An electronics manufacturer needs a mobile robot to tend stations along aisles shared with people. It is a six-axis collaborative arm on a self-driving base with a load deck. It fetches trays, turns on the spot, parks at a station and moves parts between station and deck. The company runs the fleet and pays for its repairs, so its own fitters must be able to reach every electrical unit and exchange any arm joint. It is a middle-priced product: durability counts, display does not. Each machine shows a fleet number at the front.

The maker is a machine builder with a fabrication shop, building 100 a year. Tooling must pay for itself at a few hundred parts a year. Metal stock comes in inch gauges.

| Need | Target or limit |
|---|---|
| Deck load; arm payload | 120 kg; 5 kg |
| Arm reach from its first axis | at least 800 mm |
| Clear tray space on deck | at least 400 x 500 mm |
| Deck height | at most 800 mm |
| Length; width over everything, arm parked | at most 900; 750 mm |
| Mass without load | at most 280 kg |
| Driving speed | 0.8 m/s |
| Floor | 10 mm step, 30 mm gap, 5% ramp |
| Parking error | at most 10 mm |
| Running time | 5.5 h at 260 W average |
| Surroundings | indoors, dry, -10 to 45 °C |
| Tool interface | ISO 9409-1-50-4-M6 |
| Existing docks | two contacts, 90 and 130 mm above the floor, pushing with up to 100 N in all; a magnet marks the dock |
| Stop functions | ISO 13849-1, PL d, category 3 |

**Design reasoning**

**Where the arm stands**

The tray decides the layout. An arm in the middle of a 760 mm body, on a foot 184 mm across, leaves 288 mm of deck at each end, and the tray needs 400. So the arm stands 260 mm behind the middle, and the main deck ahead of it is 483 x 570 mm. The tray's far corner is then about 610 mm from the arm's axis.

The arm has 425 mm from shoulder to elbow, 392 to the first wrist axis and 100 more to the last axis: 917 mm.

**Six joints from two modules**

Stretched level, with the wrist turned for the longest lever, a load centred 50 mm beyond the flange lies 1.0 m from the shoulder: 5 kg puts 49 N m on it. My link weights (upper arm 9 kg, forearm 3, wrists 4.5) add about 74, so the shoulder holds 123 N m. A size 25 strain wave gear allows a mean torque of 140 N m, with repeated peaks of 204. At a ratio of 101 and 70% efficiency the motor gives 123/(101 x 0.7) = 1.7 N m of its 2. The brake holds 2 x 101 = 202 N m.

Six equal joints would be simplest to stock. But three large wrist modules add about 3 kg each near 0.85 m, or 75 N m, and the shoulder would then hold 198. Six different joints would multiply the spares. I take two sizes: 118 mm housings for the first three joints, 78 mm for the wrist. The elbow is stronger than it needs to be, which is the price of sharing.

At the wrist, a load centred 50 mm beyond the flange lies 184 mm from the fourth axis: 9 N m, about 10.5 with the wrist's own weight, against 14 allowed. The small motor gives 0.28 x 101 x 0.7 = 20 N m. The fifth axis has a shorter lever, and the sixth carries only what lies off its own line. Crossed rollers in each gear take the tilting load; their supplier must confirm that rating.

The tubes are not the limit. The upper one, 84 mm outside with a 3.9 mm wall, sees 204,000 x 42/789,000 = 11 MPa at the gear's peak; the forearm's drilled end sees 17, or about 52 at its holes, against a fatigue strength of 97.

Housings, foot and elbow are sand cast in A356, because patterns suit 100 machines a year and the cable ways can be cored. Their seats are machined. Tubes, flanges and shafts are turned. The joint caps come to 300 a year in each size, which should suit a simple injection mould. Links meet in sockets with eight radial screws and a dowel, so a replaced joint finds its zero again. Silicone bands cover the screws.

The cable runs through a tube inside each hollow motor shaft. It is 5 mm thick in the first two joints and 3 mm from the third on, and passes bushes of 11.6 mm in the large joints and 6.8 in the small ones. A loose loop under each cap takes up the turning.

**Drive wheels that stay on the floor**

Two driven wheels at mid length let the machine turn on the spot. With six wheels fixed rigidly, a 10 mm step under a caster can lift a drive wheel clear. So a rocker on each side joins the drive wheel to the front caster, and two casters are fixed at the rear. With a drive wheel on the step the rocker turns about 2.5° against the body; its stop allows 3°.

The rocker's pivot is a compromise. It sits 195 mm ahead of the wheel, so most of its load goes to the caster. Further back the wheel would grip better, but the body would tip forward sooner. In a stop at 1.2 m/s², with the arm stretched forward with 5 kg and the deck load 120 mm off centre, I estimate only 34 N m holding the rear casters down. Moving the pivot back 10 mm costs about 3,370 N x 0.01 m = 34 N m, and nothing would be left. That is too thin among people, so the safety controller lets the wheels turn only while the joints report the arm parked, and holds the arm there until they stand. A 190 N spring on the rocker's tail restores some grip. I estimate 600 N on each drive wheel.

Loaded, the machine weighs 379 kg. Speeding up at 0.6 m/s² takes 379 x 0.6/2 x 0.075 = 8.5 N m a wheel; the gear motors give 23, with peaks of 65. Starting up a 5% ramp takes 15.5 N m for a moment. At 0.8 m/s the motor turns at 2,040 of its 3,000 rpm.

The rocker is 12.7 mm steel plate. Where its arm passes over the caster it is 25 mm deep. With about 820 N acting 72 mm from the root, that is 820 x 72/1,323 = 45 MPa, before the twist from the caster's 25 mm offset.

**Steel below, aluminium on top**

The chassis is laser-cut steel plate in inch gauges, slotted together and welded. A frame of 31.75 mm square tube stands on it and carries decks and arm. Neither needs dies. Covers and doors are bent sheet, except the two moulded wheel covers.

The decks are 12.7 mm aluminium. In steel they would weigh 26 kg more at the top of the machine and use up the whole mass limit: 254 + 26 = 280 kg. The deck round the foot is split, so it lifts out with the arm in place.

**Seeing people**

Two floor scanners at opposite corners would watch all round. But between a front caster's sweep and the corner face there are only about 15 mm, and the front scanner is 82 mm square. The scanners therefore sit at the middle of each end, in a slot between base and cabinet. That leaves a triangle unwatched beside each side. It can only be reached through the inner field, and a stop by that field holds until someone presses reset and start. A side scanner on each door watches an upright plane, and rubber safety edges wrap both ends.

**Power, cooling and the dock**

The battery is 51.2 V, 40 Ah, low in the cabinet. Its 2,048 Wh of cells, at about 300 Wh a litre, fill half of its 13.8 l case and leave the rest to frame, electronics and heater. The case is 190 mm high: lifted over the lip of its tray, it still passes 8 mm under the control shelf. The charging plate is centred 110 mm above the floor, which puts its contacts at 90 and 130. A steel post behind it takes the dock's push. The contacts stay dead until a reed switch feels the dock's magnet. A fan draws air in low and blows it out high: 15 l/s would carry away 130 W with a rise of 7 K, but drawing it through both 210 x 10 mm vents takes about 173 Pa, and the fan gives 170 at most: the vents must grow.

Motors, gears, brakes, scanners, casters, computers and battery are bought.

**Building and repairing it**

The chassis gets its running gear, floor scanners and covers, then frame, electrics, panels, doors and decks. The arm is built and wired on the bench and goes on with four bolts and one plug. In service, a lift-off door on each side opens 110° onto battery and control shelf. The rear scanner comes out backward once the rear cover is off. A joint comes off at its ring screws, and its gear, brake and bearings are not bonded. The fleet number goes on a raised plate in the nose.

**Check against the brief**

- Deck load, 120 kg: met by the deck, which sees about 1,180 x 290/4/15,300 = 6 MPa between its cross rails and 9 at its front edge, of 240 at yield; the tipping margin of 51 N m, worked out under Ramp, is to be tested.
- Payload, 5 kg: holding torque met at every axis; bearing tilt rating to be confirmed, and lifting with stiff gear grease at -10 °C to be tested.
- Reach: met, 917 mm.
- Tray space and deck height: met, 483 x 570 mm at 700 mm.
- Length and width: met, 800 mm over the safety edges and 669 mm over the side scanners' guards, with the upper arm parked upright and the forearm level over the deck. The model is drawn with the upper arm leaning back 29.5°, where the elbow brings the length to 929 mm, and parks it before it drives. From upright, the shoulder turning 60° forward on its own would drive the wrist into the deck, so the arm controller must be set to stop short of it; the model has no such stop yet.
- Mass: 254 kg by my estimate, too near 280 to call met until the parts are weighed.
- Speed: met, 0.8 m/s, stopping in 0.53 m with the softer braking that ramps call for.
- Step: the rocker has the travel, but from rest the step is missed. Pushing both front casters up needs about 540 N a side from wheels carrying 600, a friction of 0.9. Larger front casters and a stronger rocker spring must be worked out, with the tipping. Otherwise the machine must arrive rolling, and back off for a new run if it was stopped against the step. To be tested.
- Gap: a 100 mm caster dips 2.3 mm into 30 mm; crossing it to be tested.
- Ramp: torque met; a loaded start needs a friction of about 379 x (0.6 + 0.49)/1,200 = 0.34, to be tested. In a downhill stop the slope adds about 3,370 x 0.05 x 0.45 = 76 N m of tipping, more than the 34 in hand at 1.2 m/s² with the arm stretched forward. So the machine takes ramps with its arm parked, and brakes at 0.6 m/s², on level floor too, since no safety-rated sensor tells it where a ramp begins. A start in reverse tips it as a stop does, so it speeds up no faster. The softer braking takes off 3,370/9.81 x 0.6 x 0.45 = 93 N m: even with the arm out, 34 - 76 + 93 = 51 N m would be left. With the arm parked there is more, and that margin is to be tested too. The stop takes 0.53 m and 0.8/0.6 = 1.3 s. The scanner fields must be set for it and their response time, and a stop button cuts the power and closes the brakes after 1.5 s; after 0.8 s the wheels would still be turning.
- Parking: a camera reads floor codes; the error is to be tested.
- Running time: met when warm, 40 x 51.2 x 0.9/260 = 7.1 h when new, and 5.7 h once a fifth of the capacity has worn away. The supplier's curve at -10 °C must still show 5.5 h, or the pack needs more cells. A battery of 28 Ah would weigh about 7 kg less, and its 1,434 Wh/260 W is 5.5 h to empty, but the computer switches off at 10% charge, after 5.0 h.
- Temperature: lithium iron phosphate cells must not be charged below freezing, so the battery has a 200 W heater that runs off the dock first. Warming its 23 kg from -10 to 5 °C takes about 23 x 1,000 x 15 = 345,000 J, or half an hour. Once the vents have grown, the whole range is to be tested, above all charging and running time in the cold.
- Tool interface and dock contacts: met, with four M6 threads on a 50 mm circle, and contacts at 90 and 130 mm whose post sees 100 x 87/3,118 = 3 MPa.
- PL d: the safety controller is rated for it, but the parts list names no rating for laser scanners, safety edges, input block, wheel drivers and arm controller, which must be specified; the complete functions are to be validated, the arm lock among them.
- Access for repair: to be tried. The hardest units to reach are the floor camera and the safety input block, under the cabinet behind the front scanner. Exchanging a joint also means threading the arm's cable again and refitting its plugs.
- Durability: not shown; gear life and the rocker's weld fatigue are to be worked out, the arm cable's twisting tested.
- Price: not costed; whether the cap and wheel-cover moulds pay for themselves needs quotes.

design.py (build123d, millimetres) builds the pieces and their assembly, and ends with product, the parts list, where each made piece names the folder of its shop programs. Its other words: bodies: what moves as one, the first standing still; joins: how the copies of a body hold; joints: a tree, each at 0 in the pose drawn; stops: copies that meet at the end of a range; couples: gears, screws, belts and cables; rolls: how it runs on the floor; springs: their two ends; cables: drawn only; order: each copy with the way it comes from, and how far; show: about six seconds of the product at work; along: threaded on before the wire is fixed; carries: the load of its use; yearly: how many are made in a year; spec: the ratings, loads, sizes and flows of such a product; drives: what moves each axis; tools: tool points with their payload. Part 1 of 5:

FILE: design.py
"""Mobile manipulator: a six-axis 5 kg collaborative arm on a differential-drive base with a load deck."""

import functools
from collections import defaultdict
from math import asin, cos, degrees, hypot, pi, radians, sin, sqrt, tan
from types import SimpleNamespace as Sizes

from build123d import *


# ---------------------------------------------------------------- stock and standard parts
PLATE, SPAR, FLOOR_SHEET, BRACKET, SHEET, TRIM = 12.7, 9.53, 6.35, 4.76, 1.52, 0.91
TUBE, TUBE_WALL = 31.75, 4.76
PITCH = {2.5: 0.45, 3: 0.5, 4: 0.7, 5: 0.8, 6: 1, 8: 1.25}
CLEAR = {2.5: 2.9, 3: 3.4, 4: 4.5, 5: 5.5, 6: 6.6, 8: 9}
TAP_DRILL = {2.5: 2.05, 3: 2.5, 4: 3.3, 5: 4.2, 6: 5, 8: 6.8}
CAP_HEAD = {2.5: (4.5, 2), 3: (5.5, 2.5), 4: (7, 3), 5: (8.5, 4), 6: (10, 5), 8: (13, 6)}  # ISO 4762: head, key
BUTTON_HEAD = {3: (5.7, 2), 4: (7.6, 2.5), 5: (9.5, 3)}  # ISO 7380: head, key
SUNK_KEY, SUNK_HEAD = {3: 2, 4: 2.5, 5: 3, 6: 4}, 2.24  # ISO 10642: key, head in diameters
LEAD_IN, BOND = 0.5, 0.02  # chamfer at seats; gap a side for retaining compound
RING_COUNT, BAND_GRIP = 8, 0.4  # screws round a socket; a band's stretch on the radius
SLIP, TIGHT, EASE = 0.015, 0.012, 0.3  # taken off a spigot's radius, H7/g6; a press fit's grip on the radius; broken edge of a ring

# ---------------------------------------------------------------- arm
ARM_X, SHOULDER_HEIGHT, UPPER_ARM, FOREARM = -260, 122, 425, 392
FOREARM_Y, WRIST_Y, WRIST_RISE, TOOL_REACH = 22, 141, 100, 105
LEAN, DIP = 29.5, 1  # the arm as drawn; to park, the upper arm comes upright and the forearm stays level
RATIO = 101  # 100:1 strain wave set with the flexspline held
SLANT, JOINT_GAP, GASKET, GASKET_FREE, CAP_WALL, CAP_LIP = 20, 1, 1.4, 2, 2.5, 4.6
BOARD, BRAKE_LENGTH, WAVE_SPRING = 1.6, 15, 1
POST_ANGLES, LEAD_ANGLE, BRAKE_LEAD_ANGLE = (60, 180, 300), 120, 17
# A cap stands on three standoffs, and its ribs enter the housing's bore
STANDOFF, CAP_RIB = Sizes(length=45, across=5.5, thread=5, room=8), Sizes(thick=1.5, depth=4, play=0.15, draft=0.5)
BOARD_POST = Sizes(angles=(80, 160, 280), d=7.938, height=30, spigot=6, pilot=4.2, pilot_height=1.4, play=0.3, undercut=(0.5, 0.15))
FRONT_TURNS, WINDING_GAP, STATOR_LEDGE = 3, 1, 1.5  # a winding's end turns at the gear's side; their least gap to metal; the stator's shoulder
PIN_D, PIN_LENGTH = 5, 10  # the dowel that clocks a link in its socket
SEAL_WIDTH, SEAL_GRIP, CORD, CORD_GROOVE = 4, 0.1, 1, (1.3, 0.75)  # lip seals; O-rings, with their groove's width and depth
TUBE_BEARING_WIDTH, TUBE_WALL_THIN = 4, 1.65
# Two-track nonius rings: outer radius, inner radius of the motor's, width of their poles, where each is read, and the room for sensor and air gap
ENCODER = Sizes(output_r=14.6, motor_r=22.4, motor_bore=15.2, thick=2, output_pole=1.28, motor_pole=2, read_output=11.24, read_motor=18.4, gap=1.4)
BOARD_TURN = LEAD_ANGLE - 90  # a servo board is drawn with its motor plug on the y axis

# A joint lies along z with its output toward -z
LARGE = Sizes(
    name="Large", r=59, front=-68, neck=73, neck_r=58, rim=49, top=80, crown=10, blend=26,
    collar=12, collar_r=56.5, band_r=58.5, socket_r=51, screw=4, ring_length=12,
    gear_r=55, gear_front=-64, gear_back=-44, gear_circle=51, gear_count=12, gear_length=35,
    out_r=42.5, out_circle=38.5, out_count=16, out_length=12, pilot=2, wave_r=30.5,
    shoulder=-38, stator_r=42.5, stator_back=-8, rear_turns=6, rotor_r=25.5, rotor_seat=15,
    journal=12.5, bearing_r=18.5, bearing_w=7, race_r=14.4, rear_bearing=0, wall=10,
    land_r=14, nose_r=11, nose_seal=(14, 4), shaft_groove=(11.45, 1.3), clip_lug=4.4, bore_groove=(19.5, 1.6), ring_wall=3.25, cord_rs=(33.5, 45.5),
    shaft_bore=9.5, tube_d=15.875, tube_journal=7.5, tube_race=8.7, tube_bearing_r=10.5,
    brake_r=33, brake_circle=28, lead_r=37, lead_d=8, post_circle=44, board=2.4, board_r=49, board_hole=7.5, notch=(9, 42),
    cavity_r=47, cavity_x=28, cavity_z=-21, sleeve_r=47, cap_screw=25,
    bus_d=5, core_d=2.2, loop_z=69, riser=46, board_flat=40,
    neck_plug=(35, 258), tube_plug=(35, 212), motor_plug_r=32, sense_plug=(40, 142), brake_plug=(36, 30))
SMALL = Sizes(
    name="Small", r=39, front=-45, neck=54, neck_r=38, rim=38, top=69, crown=4, blend=18,
    collar=10, collar_r=37, band_r=38.5, socket_r=34, screw=3, ring_length=8,
    gear_r=35, gear_front=-42, gear_back=-27, gear_circle=32, gear_count=8, gear_length=25,
    out_r=25, out_circle=22, out_count=8, out_length=10, pilot=1.5, wave_r=17.5,
    shoulder=-23, stator_r=25, stator_back=1, rear_turns=4, rotor_r=14.6, rotor_seat=10,
    journal=8.5, bearing_r=13, bearing_w=5, race_r=9.95, rear_bearing=6, wall=13,
    land_r=10, nose_r=7, nose_seal=(10, 3), shaft_groove=(7.6, 1.1), clip_lug=3.7, bore_groove=(13.6, 1.3), ring_wall=2.4, cord_rs=(19.5, 27.5),
    shaft_bore=6.1, tube_d=11.112, tube_journal=5, tube_race=5.9, tube_bearing_r=7.5,
    brake_r=20, brake_circle=17, lead_r=21, lead_d=4.5, post_circle=28, board=2, board_r=33.5, board_hole=4.8, notch=(5.5, 30.5),
    cavity_r=30, cavity_x=20, cavity_z=-10, sleeve_r=29, cap_screw=12,
    bus_d=3, core_d=1.3, loop_z=64.5, riser=31.5, board_flat=29,
    neck_plug=(26.5, 250), tube_plug=(26.5, 212), motor_plug_r=25.2, sense_plug=(26.5, 332), brake_plug=(26.5, 33))
for size in (LARGE, SMALL):
    size.mouth = size.front - JOINT_GAP  # where the driven link's socket opens
    size.out_z = size.mouth - size.pilot
    size.lip_r = size.bearing_r - 1.5
    size.end_r = size.journal - 0.5
    size.flat = size.end_r - 0.9
    size.stator_front = size.shoulder + WINDING_GAP
    size.front_bearing = size.shoulder - SEAL_WIDTH - 2 - size.bearing_w
    size.cam_z, size.pocket = size.out_z + 3, size.nose_seal[1] + 0.5
    size.shaft_front, size.shaft_back = size.out_z - size.nose_seal[1], size.wall + BRAKE_LENGTH + 5.5
    size.tube_bore, size.tube_front = size.tube_d / 2 - TUBE_WALL_THIN, size.mouth - size.collar + 1
    size.board_z = size.wall + BOARD_POST.height
    size.track_z = size.board_z - ENCODER.gap
    size.ring_z = size.track_z - ENCODER.thick
    size.post_top = size.wall + STANDOFF.length
    size.cap_seat = size.post_top + size.cap_screw - STANDOFF.thread
    size.out_seat = size.mouth - size.collar + size.screw + 0.3
UPPER_Y = LARGE.neck - LARGE.mouth
WRIST_SPACER = WRIST_Y - FOREARM_Y + SMALL.mouth - SMALL.neck

FOOT_R, FOOT_RIM, FOOT_BOLT_R, FOOT_DOWEL_R, FOOT_SCALLOP_R, FOOT_ROOM_R = 92, 8, 77, 83, 12, 77
FOOT_HEIGHT = SHOULDER_HEIGHT + LARGE.mouth
FOOT_SLOT, FOOT_DOWEL_DEPTH = (7, 6.03), 7  # length and width of the second dowel's slot, and the depth for both
FOOT_BOSS = Sizes(reach=88, width=54, height=35, draft=2, hole=12, hole_z=22)
ELBOW_NECK, ELBOW_WALL = 82, 5
ELBOW_MOUTH = UPPER_Y + LARGE.mouth - FOREARM_Y
# Sections round the elbow's inner corner: angle, distance to the outside, half width
ELBOW_ROWS = [(0, 130.5, 58.5), (15, 128, 57.5), (30, 116, 54), (45, 99, 49), (60, 86, 44), (75, 79.5, 40), (90, 77.5, 38.5)]
UPPER_TUBE = Sizes(r=42, bore=38.1, flare_r=57.5, flare=24, length=UPPER_ARM - 2 * LARGE.neck)
FOREARM_TUBE = Sizes(r=37.5, bore=30.15, length=FOREARM - ELBOW_NECK - SMALL.neck)

# Tool end, down from the mouth of its socket; face to ISO 9409-1-50-4-M6
TOOL = Sizes(r=38.5, bore=31, web=-26, web_back=-30, board_z=-32, ring=-37, ring_r=37, end=-42, plate=-52, face=-TOOL_REACH - SMALL.mouth,
             spigot_r=31.5, recess_r=15.75, circle=25, screw_circle=34.5, board_r=29.5, board_circle=24, posts=(30, 150, 270),
             port_z=-19.5, plug_r=12, lamp_r=27, pipe_d=2, dowel_angle=15, dowel_r=34, slot=(4, 3.03), slot_depth=4.5)
TOOL_PORTS = [("button", 120, 12, 0.75, 16), ("socket", 0, 8, 0.5, 12), ("far_button", 240, 12, 0.75, 16)]  # angle, thread, pitch, seat

# ---------------------------------------------------------------- vehicle
LENGTH, WIDTH, HEIGHT, CORNER, CLEARANCE = 760, 570, 700, 60, 30
END, SIDE, SEAM_X = LENGTH / 2, WIDTH / 2, 285
WAIST_Y, WAIST_X, FLARE_X, BASE_BEND = 263, 190, 223, 12
FRONT_SLOT_Z, BASE_TOP, SLOT_X = 155, 213, 112
BUMPER = Sizes(height=22, side=15, end=20, round=8, seam_x=230, seam=0.6, insert_z=47, insert_depth=8)
FLOOR_TOP, CHASSIS_TOP = CLEARANCE + PLATE, 216
EDGE_SCREW_Z = CLEARANCE + PLATE / 2
EDGE_SCREW_Y, EDGE_LEAD = 110, (65, 47)  # a safety edge's end screws, and where its lead passes the skirt
# Chassis, rockers and casters
SPAR_Y, SPAR_END, SPAR_HEEL, SPAR_STEP, WALL_X, WALL_ARCH, REAR_BEAM_X, BRIDGE_X = 98, 340, -188, 195, 105, 150, -277, -220
WHEEL_R, WHEEL_Y, WHEEL_WIDTH, RIM_R, HUB_R, WHEEL_BOLT_R, WHEEL_WEB = 75, 232, 40, 64, 58, 52, 10
RIM_CLOSURE = 0.05  # added to the radius of a rim's bore, which closes when its tyre is pressed on
CASTER_WIDTH, CASTER_BOLTS, ROCKER_Y = 32, (32, 25), 222
CASTER = Sizes(name="Caster", x=282, y=ROCKER_Y - PLATE / 2 - CASTER_BOLTS[1], height=125, r=50, trail=28, room=83)
REAR_CASTER = Sizes(name="Rear caster", x=-270, y=170, height=155, r=62.5, trail=35, room=99.5)
BRIDGE_TOP = REAR_CASTER.height + SPAR
REAR_SLOT_Z = BRIDGE_TOP + SHEET
ROCKER_SWING, PIVOT_X, PIVOT_Z, PIVOT_D, BUSH_D, BOSS_D, BOSS_Y = 3, 195, 105, 20, 23, 34.925, 166
ROCKER_TOP, ROCKER_ROOT, PAD_HALF = 150, 12, 44  # the radius at the root of the caster's arm; half the pad's length
STOP_ARM, DRIVE_PILOT, DRIVE_BOLTS = 50, 39, (66, 20)
PIN_XS = (PIVOT_X, PIVOT_X - STOP_ARM)  # the pivot, and a second pin of its kind as the stop
# A spring of 10.7 N/mm presses each rocker's tail down with 190 N; it stands on a tongue at each end
SPRING = Sizes(wire=3.2, outer=26.2, coils=8, free=90, fitted=72, seat=88, tongue=7, tongue_length=10, y=ROCKER_Y - PLATE / 2)
BUSH_FLANGE, LUG_PLAY, CLIP_PLAY = 1.5, 0.5, 0.7
LUG_YS = (BOSS_Y - BUSH_FLANGE - LUG_PLAY - PLATE, ROCKER_Y + BUSH_FLANGE + LUG_PLAY)
LUG_SCREW_X, LUG_FOOT, LUG_END = 155, 200, PIVOT_X + 22
LID_SCREWS = [(315, s * (SPAR_Y + SPAR / 2)) for s in (-1, 1)]
CABINET_BOLTS = [(x, s * y) for x, y in ((WALL_X, 195), (-WALL_X, 195), (REAR_BEAM_X, 195), (REAR_BEAM_X, 60)) for s in (-1, 1)]
CABLE_HOLES, GROMMET_D, PENDANT_HOLE = [(-195, -40), (-195, 40)], 50, 32
SPAR_HOLES = [(-146, 112), (55, 172), (250, 118)]

COVER_Z, COVER_EARS = 88, [(x, z) for x in (-WALL_X, WALL_X) for z in (-35, 35)]
COVER_RINGS = [(118, 0), (117.9, 3), (112, 9), (98, 9), (90, 15), (83, 15), (78, 21), (60, 26)]  # radius, height
EAR_HEIGHT, EAR_SEAT, COVER_WALL = 15, 3, 3
AERIAL = Sizes(z=174, length=40, width=14, thick=4, hole=8)  # under each wheel cover, outside the steel
BASE_STOP, BASE_BUTTONS = (-160, 113), [(156, 134), (156, 105)]
FRONT_LIGHT = Sizes(low=66, depth=5, reach=18)
REAR_LIGHT = Sizes(leg=20, depth=6)
NOSE = Sizes(top=148, crease=88, low=60, half_top=205, half_low=215, depth=7, hatch=70, hatch_low=104, seam=0.6, cheek=(180, 213))
CHARGER = Sizes(z=110, width=100, height=72, thick=5, screw=38, lead=-22, lead_hole=20, collar=4, post=58, sill=117)
FRONT_SCANNER = Sizes(x=328, side=82, corner=20, z=85, body=70, head_r=37, head=50, ears=48)
REAR_SCANNER = Sizes(x=-338, side=50, corner=6, z=108, body=58, head_r=22, head=38, ears=34)

PANEL_LOW, PANEL_TOP, PANEL_BEND, DOOR_X, REBATE_X = 215, 686, 10, 281, 250
DECK_LOW, CABINET_FLOOR_TOP = HEIGHT - PLATE, CHASSIS_TOP + FLOOR_SHEET
RAIL_Y, RAIL_END, POST_X, MID_POST_X, SHELF_Z = 243, 322, 268, -130, 440  # frame
FRAME_Y, RAIL_LOW = RAIL_Y + TUBE / 2, DECK_LOW - TUBE
DECK_SEAM, DECK_GAP, ARM_PLATE_X = -104, 2, (-345, -112)
MAIN_DECK_SCREWS = [(x, s * RAIL_Y) for x in (-22, 270) for s in (-1, 1)]
ARM_DECK_SCREWS = [(-310, RAIL_Y), (-154, RAIL_Y), (-320, 80), (-145, 80)]
DECK_PIN = (-36, RAIL_Y)
PORT = Sizes(x=-210, y=166, r=27, strip=34, screws=(-168, -146))
TRIM_HIGH, TRIM_LOW, TRIM_DROP, TRIM_RISE, TRIM_WIDE, TRIM_NARROW, TRIM_ROUND = 656, 266, 555, 363, 212, 152, 32
VENT = Sizes(length=210, width=10, heights=(376, 528))
STOP_Z, START_Z, SOCKET_ZS, LOCK_X, LOCK_Z, STOP_HOLE, BUTTON_HOLE = 606, 533, (475, 415), 204, 455, 22.3, 19.2
HINGE = Sizes(x=-274, y=277.5, heights=(300, 600), screw_x=-POST_X, screw_z=22, leaf=5)
DOOR_SWING, DOOR_LIFT, LOCK_PLAY = 110, 28, 0.5
KEEPER, DOOR_SWITCH = Sizes(x=234, half=14), Sizes(low=-14, high=8, half=28, thick=21, seat=5)
GUARD = Sizes(half=33, low=538, shelf=556, top=614, reach=328, screw_x=25, screw_z=544, foot=468, scanner_y=302)
RECESS = Sizes(half=174, low=325, top=594, depth=62)  # deep enough that the pendant's stop knob stands 11 behind the safety edge
SERVICE = Sizes(u=60, z=346, nose=12, screw=20, drop=8)  # under the pendant
PENDANT = Sizes(width=284, height=210, thick=38, seam=20, z=464, hump=17, handle=16, pegs=[(-50, 80), (50, 80)], lift=7, gland=115)
BATTERY = Sizes(x=30, length=220, width=330, height=190, strap=40, strap_y=120, sheet=1.9, pad=4, poles=(30, 50, 70, 90), pole_z=136)
SHELF = Sizes(low=-236, high=284, half=215, screw_y=170, holes=[CABLE_HOLES[0], (185, 0)])

# Electrics: size, places, screws, sockets along and across, grams, finish, what is bought.
CHASSIS_UNITS = {
    "Code camera": ((60, 60, 50), [(165, 0)], 2, (1, 1), 250, "blue paint", "floor code camera 4 W with ring light, powered over Ethernet"),
    "Input block": ((60, 110, 24), [(250, 0)], 2, (3, 5), 380, "yellow plastic", "remote safety input and output block 24 V")}
POWER_UNITS = {
    "Wheel driver": ((100, 70, 36), [(-190, -135), (-190, 135)], 2, (3, 2), 450, "black paint", "servo driver 24-60 V 15 A, 45 A peak, CANopen, safe stop and speed, brake output with 24 V release"),
    "Inertial sensor": ((36, 36, 16), [(195, 52)], 2, (1, 1), 60, "orange paint", "six-axis inertial sensor 24 V, CAN"),
    "Pendant socket": ((60, 36, 30), [(-200, 203)], 2, (3, 1), 150, "grey plastic", "junction box with screw-locked 19-pole socket"),
    "Control fuse": ((60, 30, 30), [(200, 208)], 2, (3, 1), 90, "black plastic", "fuse holder with 80 V 10 A fuse"),
    "Main fuse": ((80, 30, 30), [(230, -135)], 2, (4, 1), 120, "black plastic", "fuse holder with 80 V 60 A fuse"),
    "Charge fuse": ((80, 30, 30), [(310, -195)], 2, (4, 1), 130, "black plastic", "fuse holder on a 100 A through bar, with 80 V fuses of 10 A and 30 A"),
    "Isolator": ((60, 56, 66), [(210, -195)], 2, (3, 1), 250, "red plastic", "battery isolator switch 60 V 100 A"),
    "Contactor": ((58, 50, 60), [(328, -140), (328, -70), (220, -60)], 2, (3, 1), 430, "grey plastic", "DC contactor 80 V 100 A, coil 24 V with suppressor, mirror contact and precharge"),
    "Terminal block": ((100, 44, 32), [(290, 20)], 2, (5, 2), 200, "grey plastic", "two-pole distribution block 100 A with three 15 A slow branch fuses"),
    "Converter": ((130, 90, 42), [(280, 140)], 4, (6, 1), 700, "aluminium", "DC-DC converter 36-72 V to 24 V 240 W")}
CONTROL_UNITS = {
    "Arm controller": ((200, 150, 80), [(20, 125)], 4, (6, 1), 3200, "dark grey paint", "robot controller 48 V with CAN FD master, safe stop and brake chopper"),
    "Arm socket": ((80, 40, 36), [(-175, 100)], 2, (4, 1), 180, "grey plastic", "junction box with screw-locked power and signal socket 60 V 30 A, and 4 A fuse"),
    "Navigation computer": ((160, 120, 55), [(0, -125)], 4, (6, 1), 1700, "aluminium", "fanless computer 24 V 35 W with CAN, RS-485, USB and Ethernet"),
    "Safety controller": ((110, 110, 70), [(180, -115)], 2, (5, 5), 550, "yellow plastic",
                          "safety controller 24 V, category 3 PL d, 32 inputs, 12 outputs, delayed relay outputs, CANopen Safety and Ethernet"),
    "Network switch": ((100, 56, 30), [(200, 170)], 2, (5, 2), 340, "blue paint", "Ethernet switch 24 V with power over Ethernet"),
    "Wireless client": ((70, 44, 24), [(190, 95)], 2, (3, 1), 200, "black paint", "wireless LAN client 5 W with two aerial sockets, powered over Ethernet")}
UNITS, SOCKET_PITCH, SOCKET_DEPTH = CHASSIS_UNITS | POWER_UNITS | CONTROL_UNITS, 20, 4
FAN, DUCT = Sizes(side=80, thick=25, pitch=71.5, guard=1), Sizes(half=115, half_height=48, depth=30)  # behind the upper vent

X, Y, Z = Vector(1, 0, 0), Vector(0, 1, 0), Vector(0, 0, 1)
ON_BASE = (Align.CENTER, Align.CENTER, Align.MIN)
CUT = Mode.SUBTRACT


# ---------------------------------------------------------------- sketches and features
def outline(points, plane=Plane.XY):
    """A face inside the corners (u, v); a third number rounds that corner."""
    corners, edges, ends = [Vector(p[0], p[1]) for p in points], [], []
    for k, (corner, point) in enumerate(zip(corners, points)):
        radius = point[2] if len(point) > 2 else 0
        back, on = ((corners[n % len(corners)] - corner).normalized() for n in (k - 1, k + 1))
        half = radians(back.get_angle(on)) / 2
        start, stop = (corner + way * (radius / tan(half)) for way in (back, on))
        ends.append((start, stop))
        if radius:
            edges.append(Edge.make_three_point_arc(start, corner + (back + on).normalized() * (radius / sin(half) - radius), stop))
    edges += [Edge.make_line(a[1], b[0]) for a, b in zip(ends, ends[1:] + ends[:1]) if (a[1] - b[0]).length > 1e-6]
    face = Face(Wire.combine(edges)[0])
    return plane * (face if face.normal_at().Z > 0 else -face)


def rectangle(u0, u1, v0, v1, radius=0, plane=Plane.XY):
    return outline([(u0, v0, radius), (u1, v0, radius), (u1, v1, radius), (u0, v1, radius)], plane)


def both_sides(points):
    """The corners on the -v side, followed by their mirror images."""
    return points + [(p[0], -p[1], *p[2:]) for p in reversed(points)]


def both_ends(points):
    """The corners on the +u side, followed by their mirror images."""
    return points + [(-p[0], *p[1:]) for p in reversed(points)]


def inset(path, distance):
    """An open path moved to its left, with the radii of its corners."""
    out = []
    for k, p in enumerate(path):
        legs = [Vector(b[0] - a[0], b[1] - a[1]).normalized() for a, b in zip(path[max(k - 1, 0):k + 1], path[max(k, 1):k + 2])]
        first, last = Z.cross(legs[0]), Z.cross(legs[-1])
        shift = (first + last) * (distance / (1 + first.dot(last)))
        radius = p[2] - distance * (1 if first.cross(last).Z > 0 else -1) if len(p) > 2 and len(legs) > 1 else 0
        out.append((p[0] + shift.X, p[1] + shift.Y, radius))
    return out


def strip(path, thickness, plane=Plane.XY):
    """The section of bent sheet that lies to the left of a path."""
    return outline(inset(path, 0) + inset(path, thickness)[::-1], plane)


def level(z):
    return Plane.XY.offset(z)


def section(points):
    """Half the section of a round piece, as (radius, z)."""
    return outline(points, Plane.XZ)


def ring(inner, outer, low, high):
    return section([(inner, low), (outer, low), (outer, high), (inner, high)])


def spot(point, out, x=None):
    """A place whose z points along out."""
    return Location(Plane(Vector(point), x_dir=x, z_dir=out))


def radial(angle):
    return Vector(cos(radians(angle)), sin(radians(angle)))


def circle_of(radius, angles, z=0, out=Z):
    return [spot(radial(a) * radius + Z * z, out, radial(a)) for a in angles]


def spaced(count, first=0):
    return [first + 360 * k / count for k in range(count)]


def on_top(points, z):
    return [Pos(x, y, z) for x, y in points]


def block(x0, x1, y0, y1, z0, z1, radius=0, mode=Mode.ADD):
    extrude(rectangle(x0, x1, y0, y1, radius, level(z0)), z1 - z0, mode=mode)


def cutter(places, points, mode=CUT):
    """A round feature of that half section at each place."""
    shape = Solid.revolve(section(points), 360, Axis.Z)
    add([shape.moved(place) for place in places], mode=mode)


def rods(places, d, low, high, mode=Mode.ADD):
    cutter(places, [(0, low), (d / 2, low), (d / 2, high), (0, high)], mode)


def holes(places, d, depth):
    rods(places, d, -depth, 1, CUT)


def drill_point(d, depth):
    return [(d / 2, -depth), (0, -depth - d / 2 / tan(radians(59)))]


def tapped(places, d, depth):
    """Blind threads, drilled three pitches deeper."""
    cutter(places, [(0, 0), (d / 2, 0), (d / 2, -depth), (TAP_DRILL[d] / 2, -depth), *drill_point(TAP_DRILL[d], depth + 3 * PITCH[d])])


def doweled(places, d, depth):
    """Blind reamed holes, drilled 1 deeper for the reamer's lead."""
    cutter(places, [(0, 0), (d / 2, 0), (d / 2, -depth), (d / 2 - 0.04, -depth - 1), *drill_point(d - 0.2, depth + 1)])


def counterbored(places, d, depth, above):
    """Clearance holes under a head's seat, open for the head above it."""
    head = CAP_HEAD[d][0] / 2 + 0.25
    cutter(places, [(0, above), (head, above), (head, 0), (CLEAR[d] / 2, 0), (CLEAR[d] / 2, -depth), (0, -depth)])


def countersunk(places, d, depth):
    """Clearance holes for heads that lie flush with the places."""
    head = SUNK_HEAD * d / 2
    cutter(places, [(0, 1), (head + 1, 1), (CLEAR[d] / 2, CLEAR[d] / 2 - head), (CLEAR[d] / 2, -depth), (0, -depth)])


def flange(start, stop, height, thickness):
    """A leg bent up along an edge of a sheet that lies on z = 0; the sheet lies left of the edge."""
    along = Vector(stop) - Vector(start)
    plane = Plane(Vector(start), x_dir=along.normalized().cross(Z), z_dir=-along)
    bend = strip([(0, 0), (2 * thickness, 0, 2 * thickness), (2 * thickness, height)], thickness, plane)
    extrude(bend, along.length, dir=along.normalized())


def round_piece(points):
    with BuildPart() as piece:
        revolve(section(points), Axis.Z)
    return piece.part


def plain_ring(inner, outer, low, high):
    return round_piece([(inner, low), (outer, low), (outer, high), (inner, high)])


def eased_bore(r, low, high):
    """A bore from its high end to its low end, with both edges broken."""
    return [(r + EASE, high), (r, high - EASE), (r, low + EASE), (r + EASE, low)]


def eased_rim(r, low, high):
    return [(r - EASE, low), (r, low + EASE), (r, high - EASE), (r - EASE, high)]


# ---------------------------------------------------------------- joint modules
def neck_mouth(j):
    return spot((j.neck, 0, 0), X, Z)


def ring_screws(j, radius=None):
    """The countersunk screws round a socket whose mouth is at z = 0."""
    radius = radius or j.collar_r - 0.3
    return [spot(radial(a) * radius - Z * (j.collar / 2), radial(a), Z) for a in spaced(RING_COUNT, 180 / RING_COUNT)]


def ring_pin(j, radius=None, angle=0):
    """The dowel between two of those screws: a link fits one way only, and always finds its zero again."""
    return spot(radial(angle) * (radius or j.collar_r - 0.1) - Z * (j.collar / 2), radial(angle), Z)


def gear_screws(j, z):
    return circle_of(j.gear_circle, spaced(j.gear_count, 180 / j.gear_count), z, -Z)


def output_screws(j, z):
    return circle_of(j.out_circle, spaced(j.out_count, 180 / RING_COUNT + 180 / j.out_count), z, -Z)


def socket_section(j, floor_r):
    return [(0, 1), (j.socket_r + LEAD_IN + 1, 1), (j.socket_r, -LEAD_IN), (j.socket_r, -j.collar), (floor_r, -j.collar)] + [(0, -j.collar)] * (floor_r > 0)


def socket(j, mouth):
    """A collar with the seat for a flange or tube, its ring of screw holes and its dowel's hole."""
    rods([mouth], 2 * j.collar_r, -j.collar, 0)
    cutter([mouth], socket_section(j, 0))
    countersunk([mouth * p for p in ring_screws(j)], j.screw, j.collar_r - j.socket_r + 1)
    holes([mouth * ring_pin(j)], PIN_D, j.collar_r - j.socket_r + 1)


def slant(j, lift=0):
    """The plane that ends a housing, high at the neck."""
    return Plane((0, 0, j.rim), x_dir=(cos(radians(SLANT)), 0, sin(radians(SLANT))), z_dir=(-sin(radians(SLANT)), 0, cos(radians(SLANT)))).offset(lift)


def neck_blend(j, steps=24):
    """The neck, flowing out of the barrel: loops on the curves from its end to where it lands."""
    def loop(point):
        return Wire([Edge.make_spline([point(2 * pi * k / steps) for k in range(steps)], periodic=True, parameters=list(range(steps + 1)))])

    def on_blend(a, t):
        y, z = j.neck_r * sin(a), j.neck_r * cos(a)
        spread = j.blend * (0.25 + 0.75 * sin(a) ** 2)
        turn = asin(y / j.r) + 0.8 * sin(a) * spread / j.r
        land = Vector((j.r - 0.5) * cos(turn), (j.r - 0.5) * sin(turn), z + 0.25 * cos(a) * (j.blend * 0.6 + spread))
        return Vector(j.neck - j.collar, y, z) * (1 - t) ** 2 + Vector(sqrt(j.r ** 2 - y ** 2), y, z) * (2 * t * (1 - t)) + land * t ** 2

    loops = [loop(lambda a: on_blend(a, k / 6)) for k in range(7)]
    root = loop(lambda a: Vector(-j.r / 3, 0.6 * j.r * sin(a), 0.6 * j.r * cos(a)))
    skins = [*Shell.make_loft(loops).faces(), *Shell.make_loft([loops[-1], root], ruled=True).faces()]
    return Solid(Shell([*skins, Face(loops[0]), Face(root)])).fix()


def housing_skin(j, stock=0):
    with BuildPart() as skin:
        rods([Rot(0, 0, 180)], 2 * j.r, j.front - stock, 2 * j.r)
        add(neck_blend(j))
        split(bisect_by=slant(j, stock), keep=Keep.BOTTOM)
    return skin.part


def housing_cavity(j):
    """The cored cable way from the neck, past the stator's sleeve, to the room under the cap."""
    with BuildPart() as cavity:
        rods([neck_mouth(j)], 2 * j.cavity_r, j.cavity_x - j.neck, 0)
        split(bisect_by=level(j.cavity_z), keep=Keep.TOP)
        rods([Rot(0, 0, 180)], 2 * j.sleeve_r, j.front, j.wall + 3, CUT)
    return cavity.part


def housing_front_bore(j):
    """Seats of gear, stator and rear bearing, from the front."""
    spring = j.rear_bearing + j.bearing_w + WAVE_SPRING
    return [(j.gear_r + LEAD_IN, j.front), (j.gear_r, j.front + LEAD_IN), (j.gear_r, j.shoulder),
            (j.stator_r + LEAD_IN, j.shoulder), (j.stator_r, j.shoulder + LEAD_IN), (j.stator_r, j.stator_back),
            (j.stator_r - STATOR_LEDGE, j.stator_back), (j.stator_r - STATOR_LEDGE, j.rear_bearing),
            (j.bearing_r + LEAD_IN, j.rear_bearing), (j.bearing_r, j.rear_bearing + LEAD_IN), (j.bearing_r, spring),
            (j.lip_r, spring), (j.lip_r, j.wall)]


def make_housing(j):
    with BuildPart() as housing:
        add(housing_skin(j))
        socket(j, neck_mouth(j))
        add(housing_cavity(j), mode=CUT)
        cutter([Rot(0, 0, 180)], [(0, j.front), *housing_front_bore(j), (j.gear_r, j.wall), (j.gear_r, 2 * j.r), (0, 2 * j.r)])
        tapped(gear_screws(j, j.shoulder), j.screw, j.gear_length - (j.shoulder - j.gear_front) + 1.5)
        tapped(circle_of(j.post_circle, POST_ANGLES, j.wall), 3, 7)
        doweled(circle_of(j.post_circle, BOARD_POST.angles, j.wall), PIN_D, BOARD_POST.spigot + 0.5)
        holes(circle_of(j.brake_circle, POST_ANGLES, j.wall), 3, j.wall - j.rear_bearing + 1)
        holes(circle_of(j.lead_r, [LEAD_ANGLE], j.wall), j.lead_d, j.wall - j.stator_back + 1)
    return housing.part


def make_large_housing():
    return make_housing(LARGE)


def make_small_housing():
    return make_housing(SMALL)


def cap_body(j, wall=0):
    """A hood with a lip along its slanted edge."""
    low, top_r = j.rim - j.r / 2, j.r * 0.94
    with BuildPart() as lip:
        revolve(section([(0, low), (j.r + 0.8 - wall, low), (j.r - wall, j.top + 4), (0, j.top + 4)]), Axis.Z)
        split(bisect_by=slant(j, GASKET + CAP_LIP - wall), keep=Keep.BOTTOM)
    with BuildPart() as hood:
        revolve(section([(0, low), (j.r - wall, low), (top_r - wall, j.top - wall, j.crown - wall), (0, j.top - wall)]), Axis.Z)
        add(lip.part)
    return hood.part


def cap_rib(j, angle):
    """It runs down the cap's wall behind a screw boss, and on into the housing's bore, which takes a push from the side."""
    c, reach = CAP_RIB, j.gear_r - CAP_RIB.play
    rim = j.rim + reach * cos(radians(angle)) * tan(radians(SLANT))
    tip, top = rim - c.depth, rim + 2 * GASKET
    with BuildPart() as room:
        add(cap_body(j, CAP_WALL - 1))
        split(bisect_by=slant(j, GASKET), keep=Keep.TOP)
        revolve(section([(0, tip), (reach - LEAD_IN, tip), (reach - (top - tip - 1) * tan(radians(c.draft)), tip + 1), (reach, top), (0, top + reach)]), Axis.Z)
    with BuildPart() as rib:
        extrude(rectangle(j.post_circle + STANDOFF.room / 2, j.r + 2, -c.thick / 2, c.thick / 2, 0, level(tip).rotated((0, 0, angle))), j.top - tip, taper=-c.draft)
        add(room.part, mode=Mode.INTERSECT)
    return rib.part


def make_cap(j):
    posts = circle_of(j.post_circle, POST_ANGLES)
    root = 4 + (j.top - j.post_top) * tan(radians(1))
    with BuildPart() as cap:
        add(cap_body(j))
        add(cap_body(j, CAP_WALL), mode=CUT)
        split(bisect_by=slant(j, GASKET), keep=Keep.TOP)
        cutter(posts, [(0, j.post_top), (4, j.post_top), (root, j.top - 1.5), (0, j.top - 1.5)], Mode.ADD)  # screw bosses
        add([cap_rib(j, angle) for angle in POST_ANGLES])
        cutter(posts, [(0, j.post_top), (1.9, j.post_top), (1.65, j.cap_seat), (2.95, j.cap_seat), (3.05, j.top), (0, j.top)])
    return cap.part


def make_large_cap():
    return make_cap(LARGE)


def make_small_cap():
    return make_cap(SMALL)


def make_gasket(j):
    """Self-adhesive closed-cell foam."""
    with BuildPart() as gasket:
        with BuildSketch():
            Ellipse(j.r / cos(radians(SLANT)), j.r)
            Ellipse(j.gear_r / cos(radians(SLANT)), j.gear_r, mode=CUT)
        extrude(amount=GASKET_FREE)
    return gasket.part


def make_large_gasket():
    return make_gasket(LARGE)


def make_small_gasket():
    return make_gasket(SMALL)


def make_band(j, extra=0):
    """An elastic sleeve over a collar's screws."""
    return plain_ring(j.collar_r - BAND_GRIP, j.band_r, -j.collar, extra)


def make_large_band():
    return make_band(LARGE)


def make_small_band():
    return make_band(SMALL)


def make_wide_band():
    return make_band(SMALL, WRIST_SPACER)


def spigot(j):
    """From the end of a spigot to its root at z = 0."""
    r = j.socket_r - SLIP
    return [(r - LEAD_IN, -j.collar), (r, LEAD_IN - j.collar), (r, 0)]


def flange_section(j, extra=0):
    bore, seal, back = j.tube_journal, j.nose_seal[0], extra - j.pilot
    shoulder = [(j.socket_r - SLIP, 0.3), (j.collar_r, 0.3), (j.collar_r, extra)] if extra else spigot(j)[2:]
    return [(bore + LEAD_IN, -j.collar), *spigot(j)[:2], *shoulder, (j.out_r + LEAD_IN + SLIP, extra), (j.out_r + SLIP, extra - LEAD_IN), (j.out_r + SLIP, back),
            (seal + EASE, back), (seal, back - EASE), (seal, back - j.pocket), (bore, back - j.pocket), (bore, LEAD_IN - j.collar)]


def pin_depth(j):
    return PIN_LENGTH - (j.collar_r - j.socket_r) + 0.3


def make_flange(j, extra=0):
    """The output flange: a pilot for the circular spline and a seal's pocket behind, a spigot for the next link in front."""
    with BuildPart() as disc:
        revolve(section(flange_section(j, extra)), Axis.Z)
        counterbored(output_screws(j, j.out_seat - j.mouth + extra), j.screw, j.collar, j.collar + extra)
        tapped(ring_screws(j, j.socket_r), j.screw, j.ring_length - (j.collar_r - j.socket_r) + 1.5)
        doweled([ring_pin(j, j.socket_r)], PIN_D, pin_depth(j))
    return disc.part


def make_large_flange():
    return make_flange(LARGE)


def make_small_flange():
    return make_flange(SMALL)


def make_spacer_flange():
    return make_flange(SMALL, WRIST_SPACER)


def adapter_section(j):
    r, hub, seat = j.gear_r - SLIP, j.bearing_r + 3.5, j.bearing_r
    nose, lip = j.front_bearing - j.bore_groove[1] - 1.2, j.front_bearing + j.bearing_w
    return [(seat + EASE, nose), (hub, nose), (hub, j.gear_back), (r, j.gear_back), (r, j.shoulder - LEAD_IN), (r - LEAD_IN, j.shoulder),
            (seat + EASE, j.shoulder), (seat, j.shoulder - EASE), (seat, j.shoulder - SEAL_WIDTH), (j.lip_r, j.shoulder - SEAL_WIDTH),
            (j.lip_r, lip), (seat, lip), (seat, nose + EASE)]


def make_adapter(j):
    """The plate between gear and motor."""
    groove_r, groove_w = j.bore_groove
    with BuildPart() as adapter:
        revolve(section(adapter_section(j)), Axis.Z)
        revolve(ring(j.lip_r, groove_r, j.front_bearing - groove_w, j.front_bearing), Axis.Z, mode=CUT)
        holes(gear_screws(j, j.gear_back), CLEAR[j.screw], j.shoulder - j.gear_back)
    return adapter.part


def make_large_adapter():
    return make_adapter(LARGE)


def make_small_adapter():
    return make_adapter(SMALL)


def shaft_section(j, stock=0):
    """Nose for the flange's seal, press seat of the wave generator, fixed bearing, land for the adapter's seal, rotor, rear bearing, brake.
    Both seal tracks are hardened and plunge ground; they and the seats between them are turned with stock."""
    seat, step, inner, neck = j.journal + 0.005, j.race_r - 0.1, j.front_bearing + j.bearing_w, j.out_z + 0.5
    nose, hub, front, land = (r + stock for r in (j.nose_r, j.end_r + TIGHT, seat, j.land_r))
    rotor, collar, rear = j.rotor_seat - BOND, j.rotor_seat + 2, j.rear_bearing + j.bearing_w
    return [(j.shaft_bore, j.shaft_front), (nose - EASE, j.shaft_front), (nose, j.shaft_front + 0.6), (nose, neck), (hub - EASE, neck), (hub, neck + EASE),
            (hub, j.front_bearing), (front, j.front_bearing + 0.8), (front, inner), (land - 0.4, inner), (land, inner + 1), (land, j.stator_front, LEAD_IN),
            (collar, j.stator_front), (collar, j.stator_front + 2), (rotor, j.stator_front + 2, LEAD_IN),
            (rotor, j.rear_bearing - 2), (step, j.rear_bearing - 1), (step, j.rear_bearing), (seat, j.rear_bearing), (seat, rear), (j.end_r, rear + 1),
            (j.end_r, j.shaft_back - 0.2), (j.end_r - 0.2, j.shaft_back), (j.shaft_bore, j.shaft_back)]


def shaft_flats(j):
    """Two flats back up the wave generator's press fit, and two carry the sliding brake disc."""
    return [(j.shaft_front, j.front_bearing), (j.wall + 1, j.shaft_back)]


def make_shaft(j):
    """The hollow motor shaft."""
    with BuildPart() as shaft:
        revolve(section(shaft_section(j)), Axis.Z)
        revolve(ring(j.shaft_groove[0], j.journal, j.cam_z - j.shaft_groove[1], j.cam_z), Axis.Z, mode=CUT)
        for low, high in shaft_flats(j):
            block(-j.journal, j.journal, j.flat, j.journal, low, high, mode=CUT)
            block(-j.journal, j.journal, -j.journal, -j.flat, low, high, mode=CUT)
    return shaft.part


def make_large_shaft():
    return make_shaft(LARGE)


def make_small_shaft():
    return make_shaft(SMALL)


def centre_tube_section(j):
    """Seats for the output flange, the rear bearing and the output's encoder ring, each up to a shoulder."""
    r, seat, floor, bearing = j.tube_d / 2, j.tube_journal + 0.02, j.out_z - j.pocket, j.shaft_back + 0.5
    light, bonded = j.tube_journal + 0.003, j.tube_journal - 0.5 - BOND  # k5 for the thin bearing; the ring is bonded
    return [(j.tube_bore, j.tube_front), (seat - EASE, j.tube_front), (seat, j.tube_front + 0.6), (seat, floor), (r, floor), (r, bearing), (light, bearing),
            (light, j.ring_z - 0.4), (light - 0.1, j.ring_z), (bonded, j.ring_z), (bonded, j.track_z), (j.tube_bore, j.track_z)]


def make_centre_tube(j):
    """It brings the output's angle to the board and keeps the cable off the motor shaft."""
    return round_piece(centre_tube_section(j))


def make_large_centre_tube():
    return make_centre_tube(LARGE)


def make_small_centre_tube():
    return make_centre_tube(SMALL)


def carrier_section(j):
    hub, bore, rim, low = j.end_r + 2.5, j.end_r - TIGHT, ENCODER.motor_r + BOND, j.wall + BRAKE_LENGTH + 0.5
    return [(bore + EASE, low), (hub, low), (hub, j.ring_z - 2.6), (rim + 0.9, j.ring_z - 2.6), (rim + 0.9, j.ring_z + 1), (rim, j.ring_z + 1), (rim, j.ring_z),
            (ENCODER.motor_bore, j.ring_z), (ENCODER.motor_bore, j.ring_z - 0.8), (j.tube_bearing_r, j.ring_z - 0.8), (j.tube_bearing_r, j.shaft_back),
            (bore, j.shaft_back), (bore, low + EASE)]


def make_carrier(j):
    """On the shaft's end, it carries the motor's encoder ring and guides the centre tube's bearing."""
    return round_piece(carrier_section(j))


def make_large_carrier():
    return make_carrier(LARGE)


def make_small_carrier():
    return make_carrier(SMALL)


def board_post_section():
    p = BOARD_POST
    r, spigot, pilot, top = p.d / 2, PIN_D / 2 - BOND, p.pilot / 2 - BOND, p.height + p.pilot_height
    return [(0, -p.spigot), (spigot - EASE, -p.spigot), (spigot, EASE - p.spigot), (spigot, 0), (r - EASE, 0), (r, EASE),
            (r, p.height - LEAD_IN), (r - LEAD_IN, p.height), (pilot, p.height), (pilot, top - 0.2), (pilot - 0.2, top), (0, top)]


def board_post_undercuts():
    """Radius of the floor, and the two flanks."""
    p, (width, depth) = BOARD_POST, BOARD_POST.undercut
    return [(PIN_D / 2 - depth, -width, 0), (p.pilot / 2 - depth, p.height, p.height + width)]


def make_board_post():
    """Its spigot is bonded in a reamed hole of the housing."""
    with BuildPart() as post:
        revolve(section(board_post_section()), Axis.Z)
        for floor, low, high in board_post_undercuts():
            revolve(ring(floor, BOARD_POST.d, low, high), Axis.Z, mode=CUT)
        tapped([Pos(0, 0, BOARD_POST.height + BOARD_POST.pilot_height)], 3, 8.5)
    return post.part


def board_holes(j):
    """Middle, length, width and direction: a close hole, a slot that points at it, and a wide hole."""
    p = BOARD_POST
    close, wide, slot = (radial(a - BOARD_TURN) * j.post_circle for a in p.angles)
    return [(close, p.pilot, p.pilot, 0), (slot, p.pilot + p.play, p.pilot, X.get_signed_angle(close - slot, Z)), (wide, p.pilot + p.play, p.pilot + p.play, 0)]


def make_servo_board(j):
    """Bus and brake leads rise past its flat, the motor's leads through its notch, the cap's standoffs through three bays."""
    half = STANDOFF.room / 2
    with BuildPart() as board:
        revolve(ring(j.board_hole, j.board_r, 0, j.board), Axis.Z)
        extrude(rectangle(j.board_flat, j.r, -j.r, j.r, 0, Plane.XY.rotated((0, 0, -BOARD_TURN))), j.board, mode=CUT)
        block(-j.notch[0], j.notch[0], j.notch[1], j.r, 0, j.board, 2, CUT)
        for angle in POST_ANGLES:
            extrude(rectangle(j.post_circle - half, j.r + half, -half, half, 3, Plane.XY.rotated((0, 0, angle - BOARD_TURN))), j.board, mode=CUT)
        with BuildSketch():
            for middle, length, width, angle in board_holes(j):
                with Locations(middle):
                    SlotOverall(length, width, angle) if length > width else Circle(width / 2)
        extrude(amount=j.board, mode=CUT)
    return board.part


def make_large_servo_board():
    return make_servo_board(LARGE)


def make_small_servo_board():
    return make_servo_board(SMALL)


# Bought parts of a joint: gear, stator and rotor in the joint's coordinates, the rest each from its own zero.
def flatted_bore(j, low, high, play=0):
    with BuildSketch(level(low)) as bore:
        Circle(j.end_r + play)
        Rectangle(3 * j.end_r, 2 * (j.flat + 3 * BOND), mode=Mode.INTERSECT)
    extrude(bore.sketch, high - low, mode=CUT)


def roller_track(j, gap):
    middle, depth = (j.gear_front + j.gear_back - 3) / 2, (j.gear_circle - j.out_r) / 2
    return [(j.out_r + gap, middle - depth), (j.out_r + gap + depth, middle), (j.out_r + gap, middle + depth)]


def cord_groove(r, z, way):
    width, depth = CORD_GROOVE
    revolve(ring(r - width / 2, r + width / 2, z - way * depth, z), Axis.Z, mode=CUT)


def make_cord(r):
    """An O-ring on its groove's floor; the mating face squeezes it by a quarter."""
    with BuildPart() as cord:
        with Locations((0, 0, CORD / 2 - CORD_GROOVE[1])):
            Torus(r, CORD / 2)
    return cord.part


def make_flexspline(j):
    """The hat-shaped flexspline with the outer ring of the crossed roller bearing."""
    cup, under = j.wave_r + 0.05, j.gear_back - 0.8
    with BuildPart() as hat:
        revolve(section([(j.out_r + 0.05, j.gear_front), *roller_track(j, 0.05), (j.out_r + 0.05, under), (cup + 0.6, under), (cup + 0.6, j.cam_z),
                         (cup, j.cam_z), (cup, j.gear_back), (j.gear_r - SLIP, j.gear_back), (j.gear_r - SLIP, j.gear_front)]), Axis.Z)
        cord_groove(j.cord_rs[1], j.gear_back, 1)
        holes(gear_screws(j, j.gear_front), CLEAR[j.screw], j.gear_back - j.gear_front)
    return hat.part


def make_circular_spline(j):
    with BuildPart() as spline:
        revolve(section([(j.wave_r + 0.75, j.out_z), *eased_rim(j.out_r, j.out_z, 0)[:2], *roller_track(j, 0), (j.out_r, j.gear_back - 2), (j.wave_r + 0.75, j.gear_back - 2)]), Axis.Z)
        cord_groove(j.cord_rs[0], j.out_z, -1)
        holes(output_screws(j, j.out_z), j.screw, j.out_length - 2)
    return spline.part


def make_wave_generator(j):
    """Its bore is H6, on a ground p5 seat: at the loosest the fit holds four times the motor's peak torque."""
    hub, cam = j.race_r - 0.3, j.cam_z + j.wave_r / 2.5
    with BuildPart() as generator:
        revolve(section([(0, j.cam_z), (j.wave_r, j.cam_z), (j.wave_r, cam), (hub, cam), (hub, j.front_bearing), (0, j.front_bearing)]), Axis.Z)
        flatted_bore(j, j.cam_z, j.front_bearing)
    return generator.part


def make_stator(j):
    """The lamination stack, with the end turns of its winding at both ends; the leads leave the taller ones."""
    r, bore, stack, back = j.stator_r - BOND, j.rotor_r + 0.5, j.stator_front + FRONT_TURNS, j.stator_back + j.rear_turns
    turns = j.stator_r - STATOR_LEDGE - WINDING_GAP
    return round_piece([(bore + 1, j.stator_front), (turns, j.stator_front, 1), (turns, stack), *eased_rim(r, stack, j.stator_back),
                        (turns, j.stator_back), (turns, back, 0.5), (bore + 1, back), (bore + 1, j.stator_back), (bore, j.stator_back), (bore, stack), (bore + 1, stack)])


def make_rotor(j):
    low, high = j.stator_front + 2, j.stator_back - 1
    return round_piece([*eased_bore(j.rotor_seat, low, high)[:2], (j.rotor_seat, low + 2 * EASE), (j.rotor_seat + 2 * EASE, low), (j.rotor_r, low), (j.rotor_r, high)])


def ball_track(r, width):
    middle, depth = width / 2, min(width / 6, 1)
    return [(r, 0), (r, middle - depth), (r + depth, middle), (r, middle + depth), (r, width)]


def make_inner_ring(bore, race, width):
    return round_piece(eased_bore(bore, 0, width) + ball_track(race, width))


def make_outer_ring(r, race, width):
    return round_piece(eased_rim(r, 0, width) + ball_track(race + 0.05, width)[::-1])


def make_lip_seal(shaft, bore, width):
    """Its lip faces -z, the grease; it is drawn into shaft and bore by what it presses."""
    lip, rim = shaft - SEAL_GRIP, bore + SEAL_GRIP / 2
    return round_piece([(lip, 0.9), (shaft + 0.6, 0.3), (shaft + 1.2, 0.6), (shaft + 1.2, width - 1.2), (bore - 0.9, width - 1.2), (bore - 0.9, 0), (rim, 0), (rim, width),
                        (shaft + 0.7, width)])


def make_circlip(groove_r, groove_width, lug):
    """DIN 471, with its two lugs."""
    low, high, eye = 0.05, groove_width - 0.05, groove_r + lug / 2
    with BuildPart() as clip:
        revolve(ring(groove_r, groove_r + 0.65 * lug, low, high), Axis.Z)
        block(groove_r - 2, groove_r + lug, -lug - 1, lug + 1, low, high, 1)
        block(0, 2 * groove_r, -1, 1, 0, groove_width, mode=CUT)
        holes(on_top([(eye, s * (lug / 2 + 1)) for s in (-1, 1)], high), 1.7, high)
        holes([Pos(0, 0, high)], 2 * groove_r, high)
    return clip.part


def make_pin_circlip():
    """DIN 471; its lugs stand in free air and are left off"""
    with BuildPart() as clip:
        revolve(ring(CLIP_R, 12.2, 0.05, CLIP_WIDTH - 0.05), Axis.Z)
        block(0, PIVOT_D, -1.2, 1.2, 0, CLIP_WIDTH, mode=CUT)
    return clip.part


def make_bore_circlip(j):
    """A two-turn spiral ring in a groove to DIN 472: it has no lugs, and clears the wave generator's hub by 1.5 or more."""
    groove_r, groove_width = j.bore_groove
    return plain_ring(groove_r - j.ring_wall, groove_r, 0.05, groove_width - 0.05)


def make_mouth_bush(j):
    """It rounds an end of the centre tube for the cable."""
    r, bore = j.tube_bore + 0.02, j.tube_bore - 0.5
    return round_piece([(bore, -4), (r, -4), (r, 0), (j.tube_journal - 0.5, 0), (j.tube_journal - 0.5, 0.8), (bore, 0.8, 0.7)])


def make_wave_spring(j):
    """It preloads the shaft's bearings; drawn as a ring of its fitted height"""
    return plain_ring(j.lip_r - 1, j.bearing_r - 0.4, 0, WAVE_SPRING)


def make_brake(j):
    bore, slot = j.end_r + 2.5, j.brake_circle - 2.5
    with BuildPart() as brake:
        revolve(section([(bore, 0), (j.brake_r, 0), (j.brake_r, BRAKE_LENGTH), (bore, BRAKE_LENGTH), (bore, 5.1), (slot, 5.1), (slot, 2.9), (bore, 2.9)]), Axis.Z)
        holes(circle_of(j.brake_circle, POST_ANGLES, BRAKE_LENGTH), CLEAR[3], BRAKE_LENGTH)
    return brake.part


def make_brake_disc(j):
    hub, disc = j.end_r + 2, j.brake_circle - 3
    with BuildPart() as rotor:
        revolve(section([(0, 1), (hub, 1), (hub, 3), (disc, 3), (disc, 5), (hub, 5), (hub, 10), (0, 10)]), Axis.Z)
        flatted_bore(j, 0, BRAKE_LENGTH, BOND)
    return rotor.part


def make_motor_encoder_ring():
    return plain_ring(ENCODER.motor_bore, ENCODER.motor_r, 0, ENCODER.thick)

def make_output_encoder_ring(j):
    bore = j.tube_journal - 0.5
    return round_piece([(bore, ENCODER.thick), (bore, 0.2), (bore + 0.2, 0), (ENCODER.output_r, 0), (ENCODER.output_r, ENCODER.thick)])


def make_standoff():
    with BuildPart() as standoff:
        with BuildSketch():
            RegularPolygon(STANDOFF.across / 2, 6, major_radius=False)
        extrude(amount=STANDOFF.length)
        rods([Pos()], 3, -6, 0)
        holes([Pos(0, 0, STANDOFF.length)], 3, 8)
    return standoff.part


# ---------------------------------------------------------------- links
FOOT_BOLTS = circle_of(FOOT_BOLT_R, spaced(4, 45), FOOT_RIM)
FOOT_DOWELS = circle_of(FOOT_DOWEL_R, (90, 270), 0, -Z)
FOOT_OUTLET = spot(((FOOT_BOSS.hole_z - 1) * tan(radians(FOOT_BOSS.draft)) - FOOT_BOSS.reach, 0, FOOT_BOSS.hole_z), (-1, 0, tan(radians(FOOT_BOSS.draft))))
FOOT_CONE = [(FOOT_R, FOOT_RIM), (FOOT_R - 3, FOOT_RIM + 1), (LARGE.r + 3, FOOT_HEIGHT - LARGE.collar - 3), (LARGE.r + 1, FOOT_HEIGHT - LARGE.collar)]
FOOT_ROOM = [(FOOT_ROOM_R + 0.4, -4), (FOOT_ROOM_R, FOOT_RIM + 1, 4), (54, FOOT_HEIGHT - LARGE.collar - 7), (LARGE.cavity_r, FOOT_HEIGHT - LARGE.collar - 6), (LARGE.cavity_r - 1, FOOT_HEIGHT + 4)]


def scallop(wall=0):
    """The corners of the recess round a foot bolt on the x axis."""
    back, out = FOOT_BOLT_R - FOOT_SCALLOP_R, FOOT_R + 14
    return both_sides([(out, -44 - 1.4 * wall), (back - wall, -8 - 0.4 * wall, FOOT_SCALLOP_R + wall)])


def foot_room():
    """The cored hollow, which follows the cone, the scallops and the boss."""
    b = FOOT_BOSS
    with BuildPart() as room:
        revolve(section([(0, -4), *FOOT_ROOM, (0, FOOT_HEIGHT + 4)]), Axis.Z)
        extrude(rectangle(7 - b.reach, -40, 7 - b.width / 2, b.width / 2 - 7, 6, level(-4)), b.height - 3, taper=2)
        for angle in spaced(4, 45):
            extrude(outline(scallop(6), level(-4).rotated((0, 0, angle))), FOOT_HEIGHT, taper=-1.5, mode=CUT)
    return room.part


def foot_boss():
    """The cable outlet in the flat-faced boss is plugged: on a vehicle the cable comes from below."""
    b = FOOT_BOSS
    with BuildPart() as boss:
        extrude(rectangle(-b.reach, -LARGE.r + 8, -b.width / 2, b.width / 2, 6, level(1)), b.height - 1, taper=b.draft)
    return boss.part


def foot_slot():
    """It points at the round dowel hole: that one places the foot, and this one only clocks it."""
    return FOOT_DOWELS[1] * SlotOverall(*FOOT_SLOT)


def make_foot():
    slot = foot_slot()
    with BuildPart() as foot:
        revolve(section([(0, 0), (FOOT_R, 0), *FOOT_CONE, (0, FOOT_HEIGHT - LARGE.collar)]), Axis.Z)
        add(foot_boss())
        for angle in spaced(4, 45):
            extrude(outline(scallop(), level(FOOT_RIM).rotated((0, 0, angle))), FOOT_HEIGHT, mode=CUT)
        socket(LARGE, Pos(0, 0, FOOT_HEIGHT))
        add(foot_room(), mode=CUT)
        holes(FOOT_BOLTS, CLEAR[8], FOOT_RIM)
        doweled(FOOT_DOWELS[:1], 6, FOOT_DOWEL_DEPTH)
        extrude(slot, -FOOT_DOWEL_DEPTH, mode=CUT)
        holes([FOOT_OUTLET], FOOT_BOSS.hole, 9)
    return foot.part


def make_blanking_plug():
    r = FOOT_BOSS.hole / 2 + 0.03
    return round_piece([(0, -6), (r - 0.5, -6), (r, -5), (r, 0), (11, 0), (11, 1, 0.6), (0, 1)])


ELBOW_MOUTHS = (Pos(0, 0, ELBOW_MOUTH), spot((ELBOW_NECK, 0, 0), X, Z))


def elbow_body(wall=0):
    """A bend from the elbow's barrel to the forearm, lofted through sections that fan round the inner corner."""
    corner = Vector(ELBOW_NECK - SMALL.collar, 0, ELBOW_MOUTH - LARGE.collar)
    inner_first, inner_last = corner.X - LARGE.band_r, corner.Z - SMALL.band_r
    wires = []
    for angle, outer, half in ELBOW_ROWS:
        way = Vector(-cos(radians(angle)), 0, -sin(radians(angle)))
        inner = inner_last + (inner_first - inner_last) * (1 - angle / 90) ** 2
        thick = wall * (1 + 0.9 * (1 - angle / 90) ** 3 + 0.5 * (angle / 90) ** 3)  # heavier under the sockets
        plane = Plane(corner + way * ((outer + inner) / 2), x_dir=way, z_dir=Y.cross(way))
        wires.append(Wire([Edge.make_ellipse((outer - inner) / 2 - thick, half - thick, plane)]))
    return Solid.make_loft(wires)


def make_elbow():
    with BuildPart() as elbow:
        add(elbow_body())
        add(elbow_body(ELBOW_WALL), mode=CUT)
        for j, mouth in zip((LARGE, SMALL), ELBOW_MOUTHS):
            socket(j, mouth)
    return elbow.part


def tube_mouths(tube):
    return Pos(), spot((0, 0, tube.length), -Z, X)


def tube_section(j, tube, skin):
    half = [(tube.bore, -j.collar), *spigot(j)[:2], (j.socket_r - SLIP, 0.3), *skin]
    return half + [(p[0], tube.length - p[1], *p[2:]) for p in reversed(half)]


def upper_tube_section():
    t = UPPER_TUBE
    return tube_section(LARGE, t, [(t.flare_r, 0.3), (t.flare_r, 3), (t.r, t.flare / 2, t.flare)])


def forearm_tube_section():
    return tube_section(SMALL, FOREARM_TUBE, [(FOREARM_TUBE.r, 0.3)])


def make_upper_tube():
    with BuildPart() as tube:
        revolve(section(upper_tube_section()), Axis.Z)
        tapped([m * p for m in tube_mouths(UPPER_TUBE) for p in ring_screws(LARGE, LARGE.socket_r)], LARGE.screw, 8)
        doweled([m * ring_pin(LARGE, LARGE.socket_r) for m in tube_mouths(UPPER_TUBE)], PIN_D, pin_depth(LARGE))
    return tube.part


def make_forearm_tube():
    with BuildPart() as tube:
        revolve(section(forearm_tube_section()), Axis.Z)
        holes([m * p for m in tube_mouths(FOREARM_TUBE) for p in ring_screws(SMALL, SMALL.socket_r)], SMALL.screw, 5)
        holes([m * ring_pin(SMALL, SMALL.socket_r, angle) for m, angle in zip(tube_mouths(FOREARM_TUBE), (0, 180))], PIN_D, 5)
    return tube.part


def tool_port(angle, radius=TOOL.r - 1):
    return spot(radial(angle) * radius + Z * TOOL.port_z, radial(angle), Z)


def tool_dowel(out):
    """It clocks the tool flange on the body."""
    return spot(radial(TOOL.dowel_angle) * TOOL.dowel_r + Z * TOOL.end, out)


def tool_body_section():
    t, j = TOOL, SMALL
    return [(j.socket_r + LEAD_IN, 0), (j.collar_r, 0), (j.collar_r, -j.collar), (t.r, -j.collar), (t.r, t.ring), (t.ring_r - BOND, t.ring), (t.ring_r - BOND, t.end),
            (t.bore + LEAD_IN, t.end), (t.bore, t.end + LEAD_IN), (t.bore, t.web_back), (18, t.web_back), (18, t.web), (t.bore, t.web), (t.bore, -j.collar),
            (j.socket_r, -j.collar), (j.socket_r, -LEAD_IN)]


LIGHT_PIPES = [spot(radial(a) * TOOL.ring_r + Z * ((TOOL.ring + TOOL.end) / 2), radial(a), Z) for a in spaced(6)]
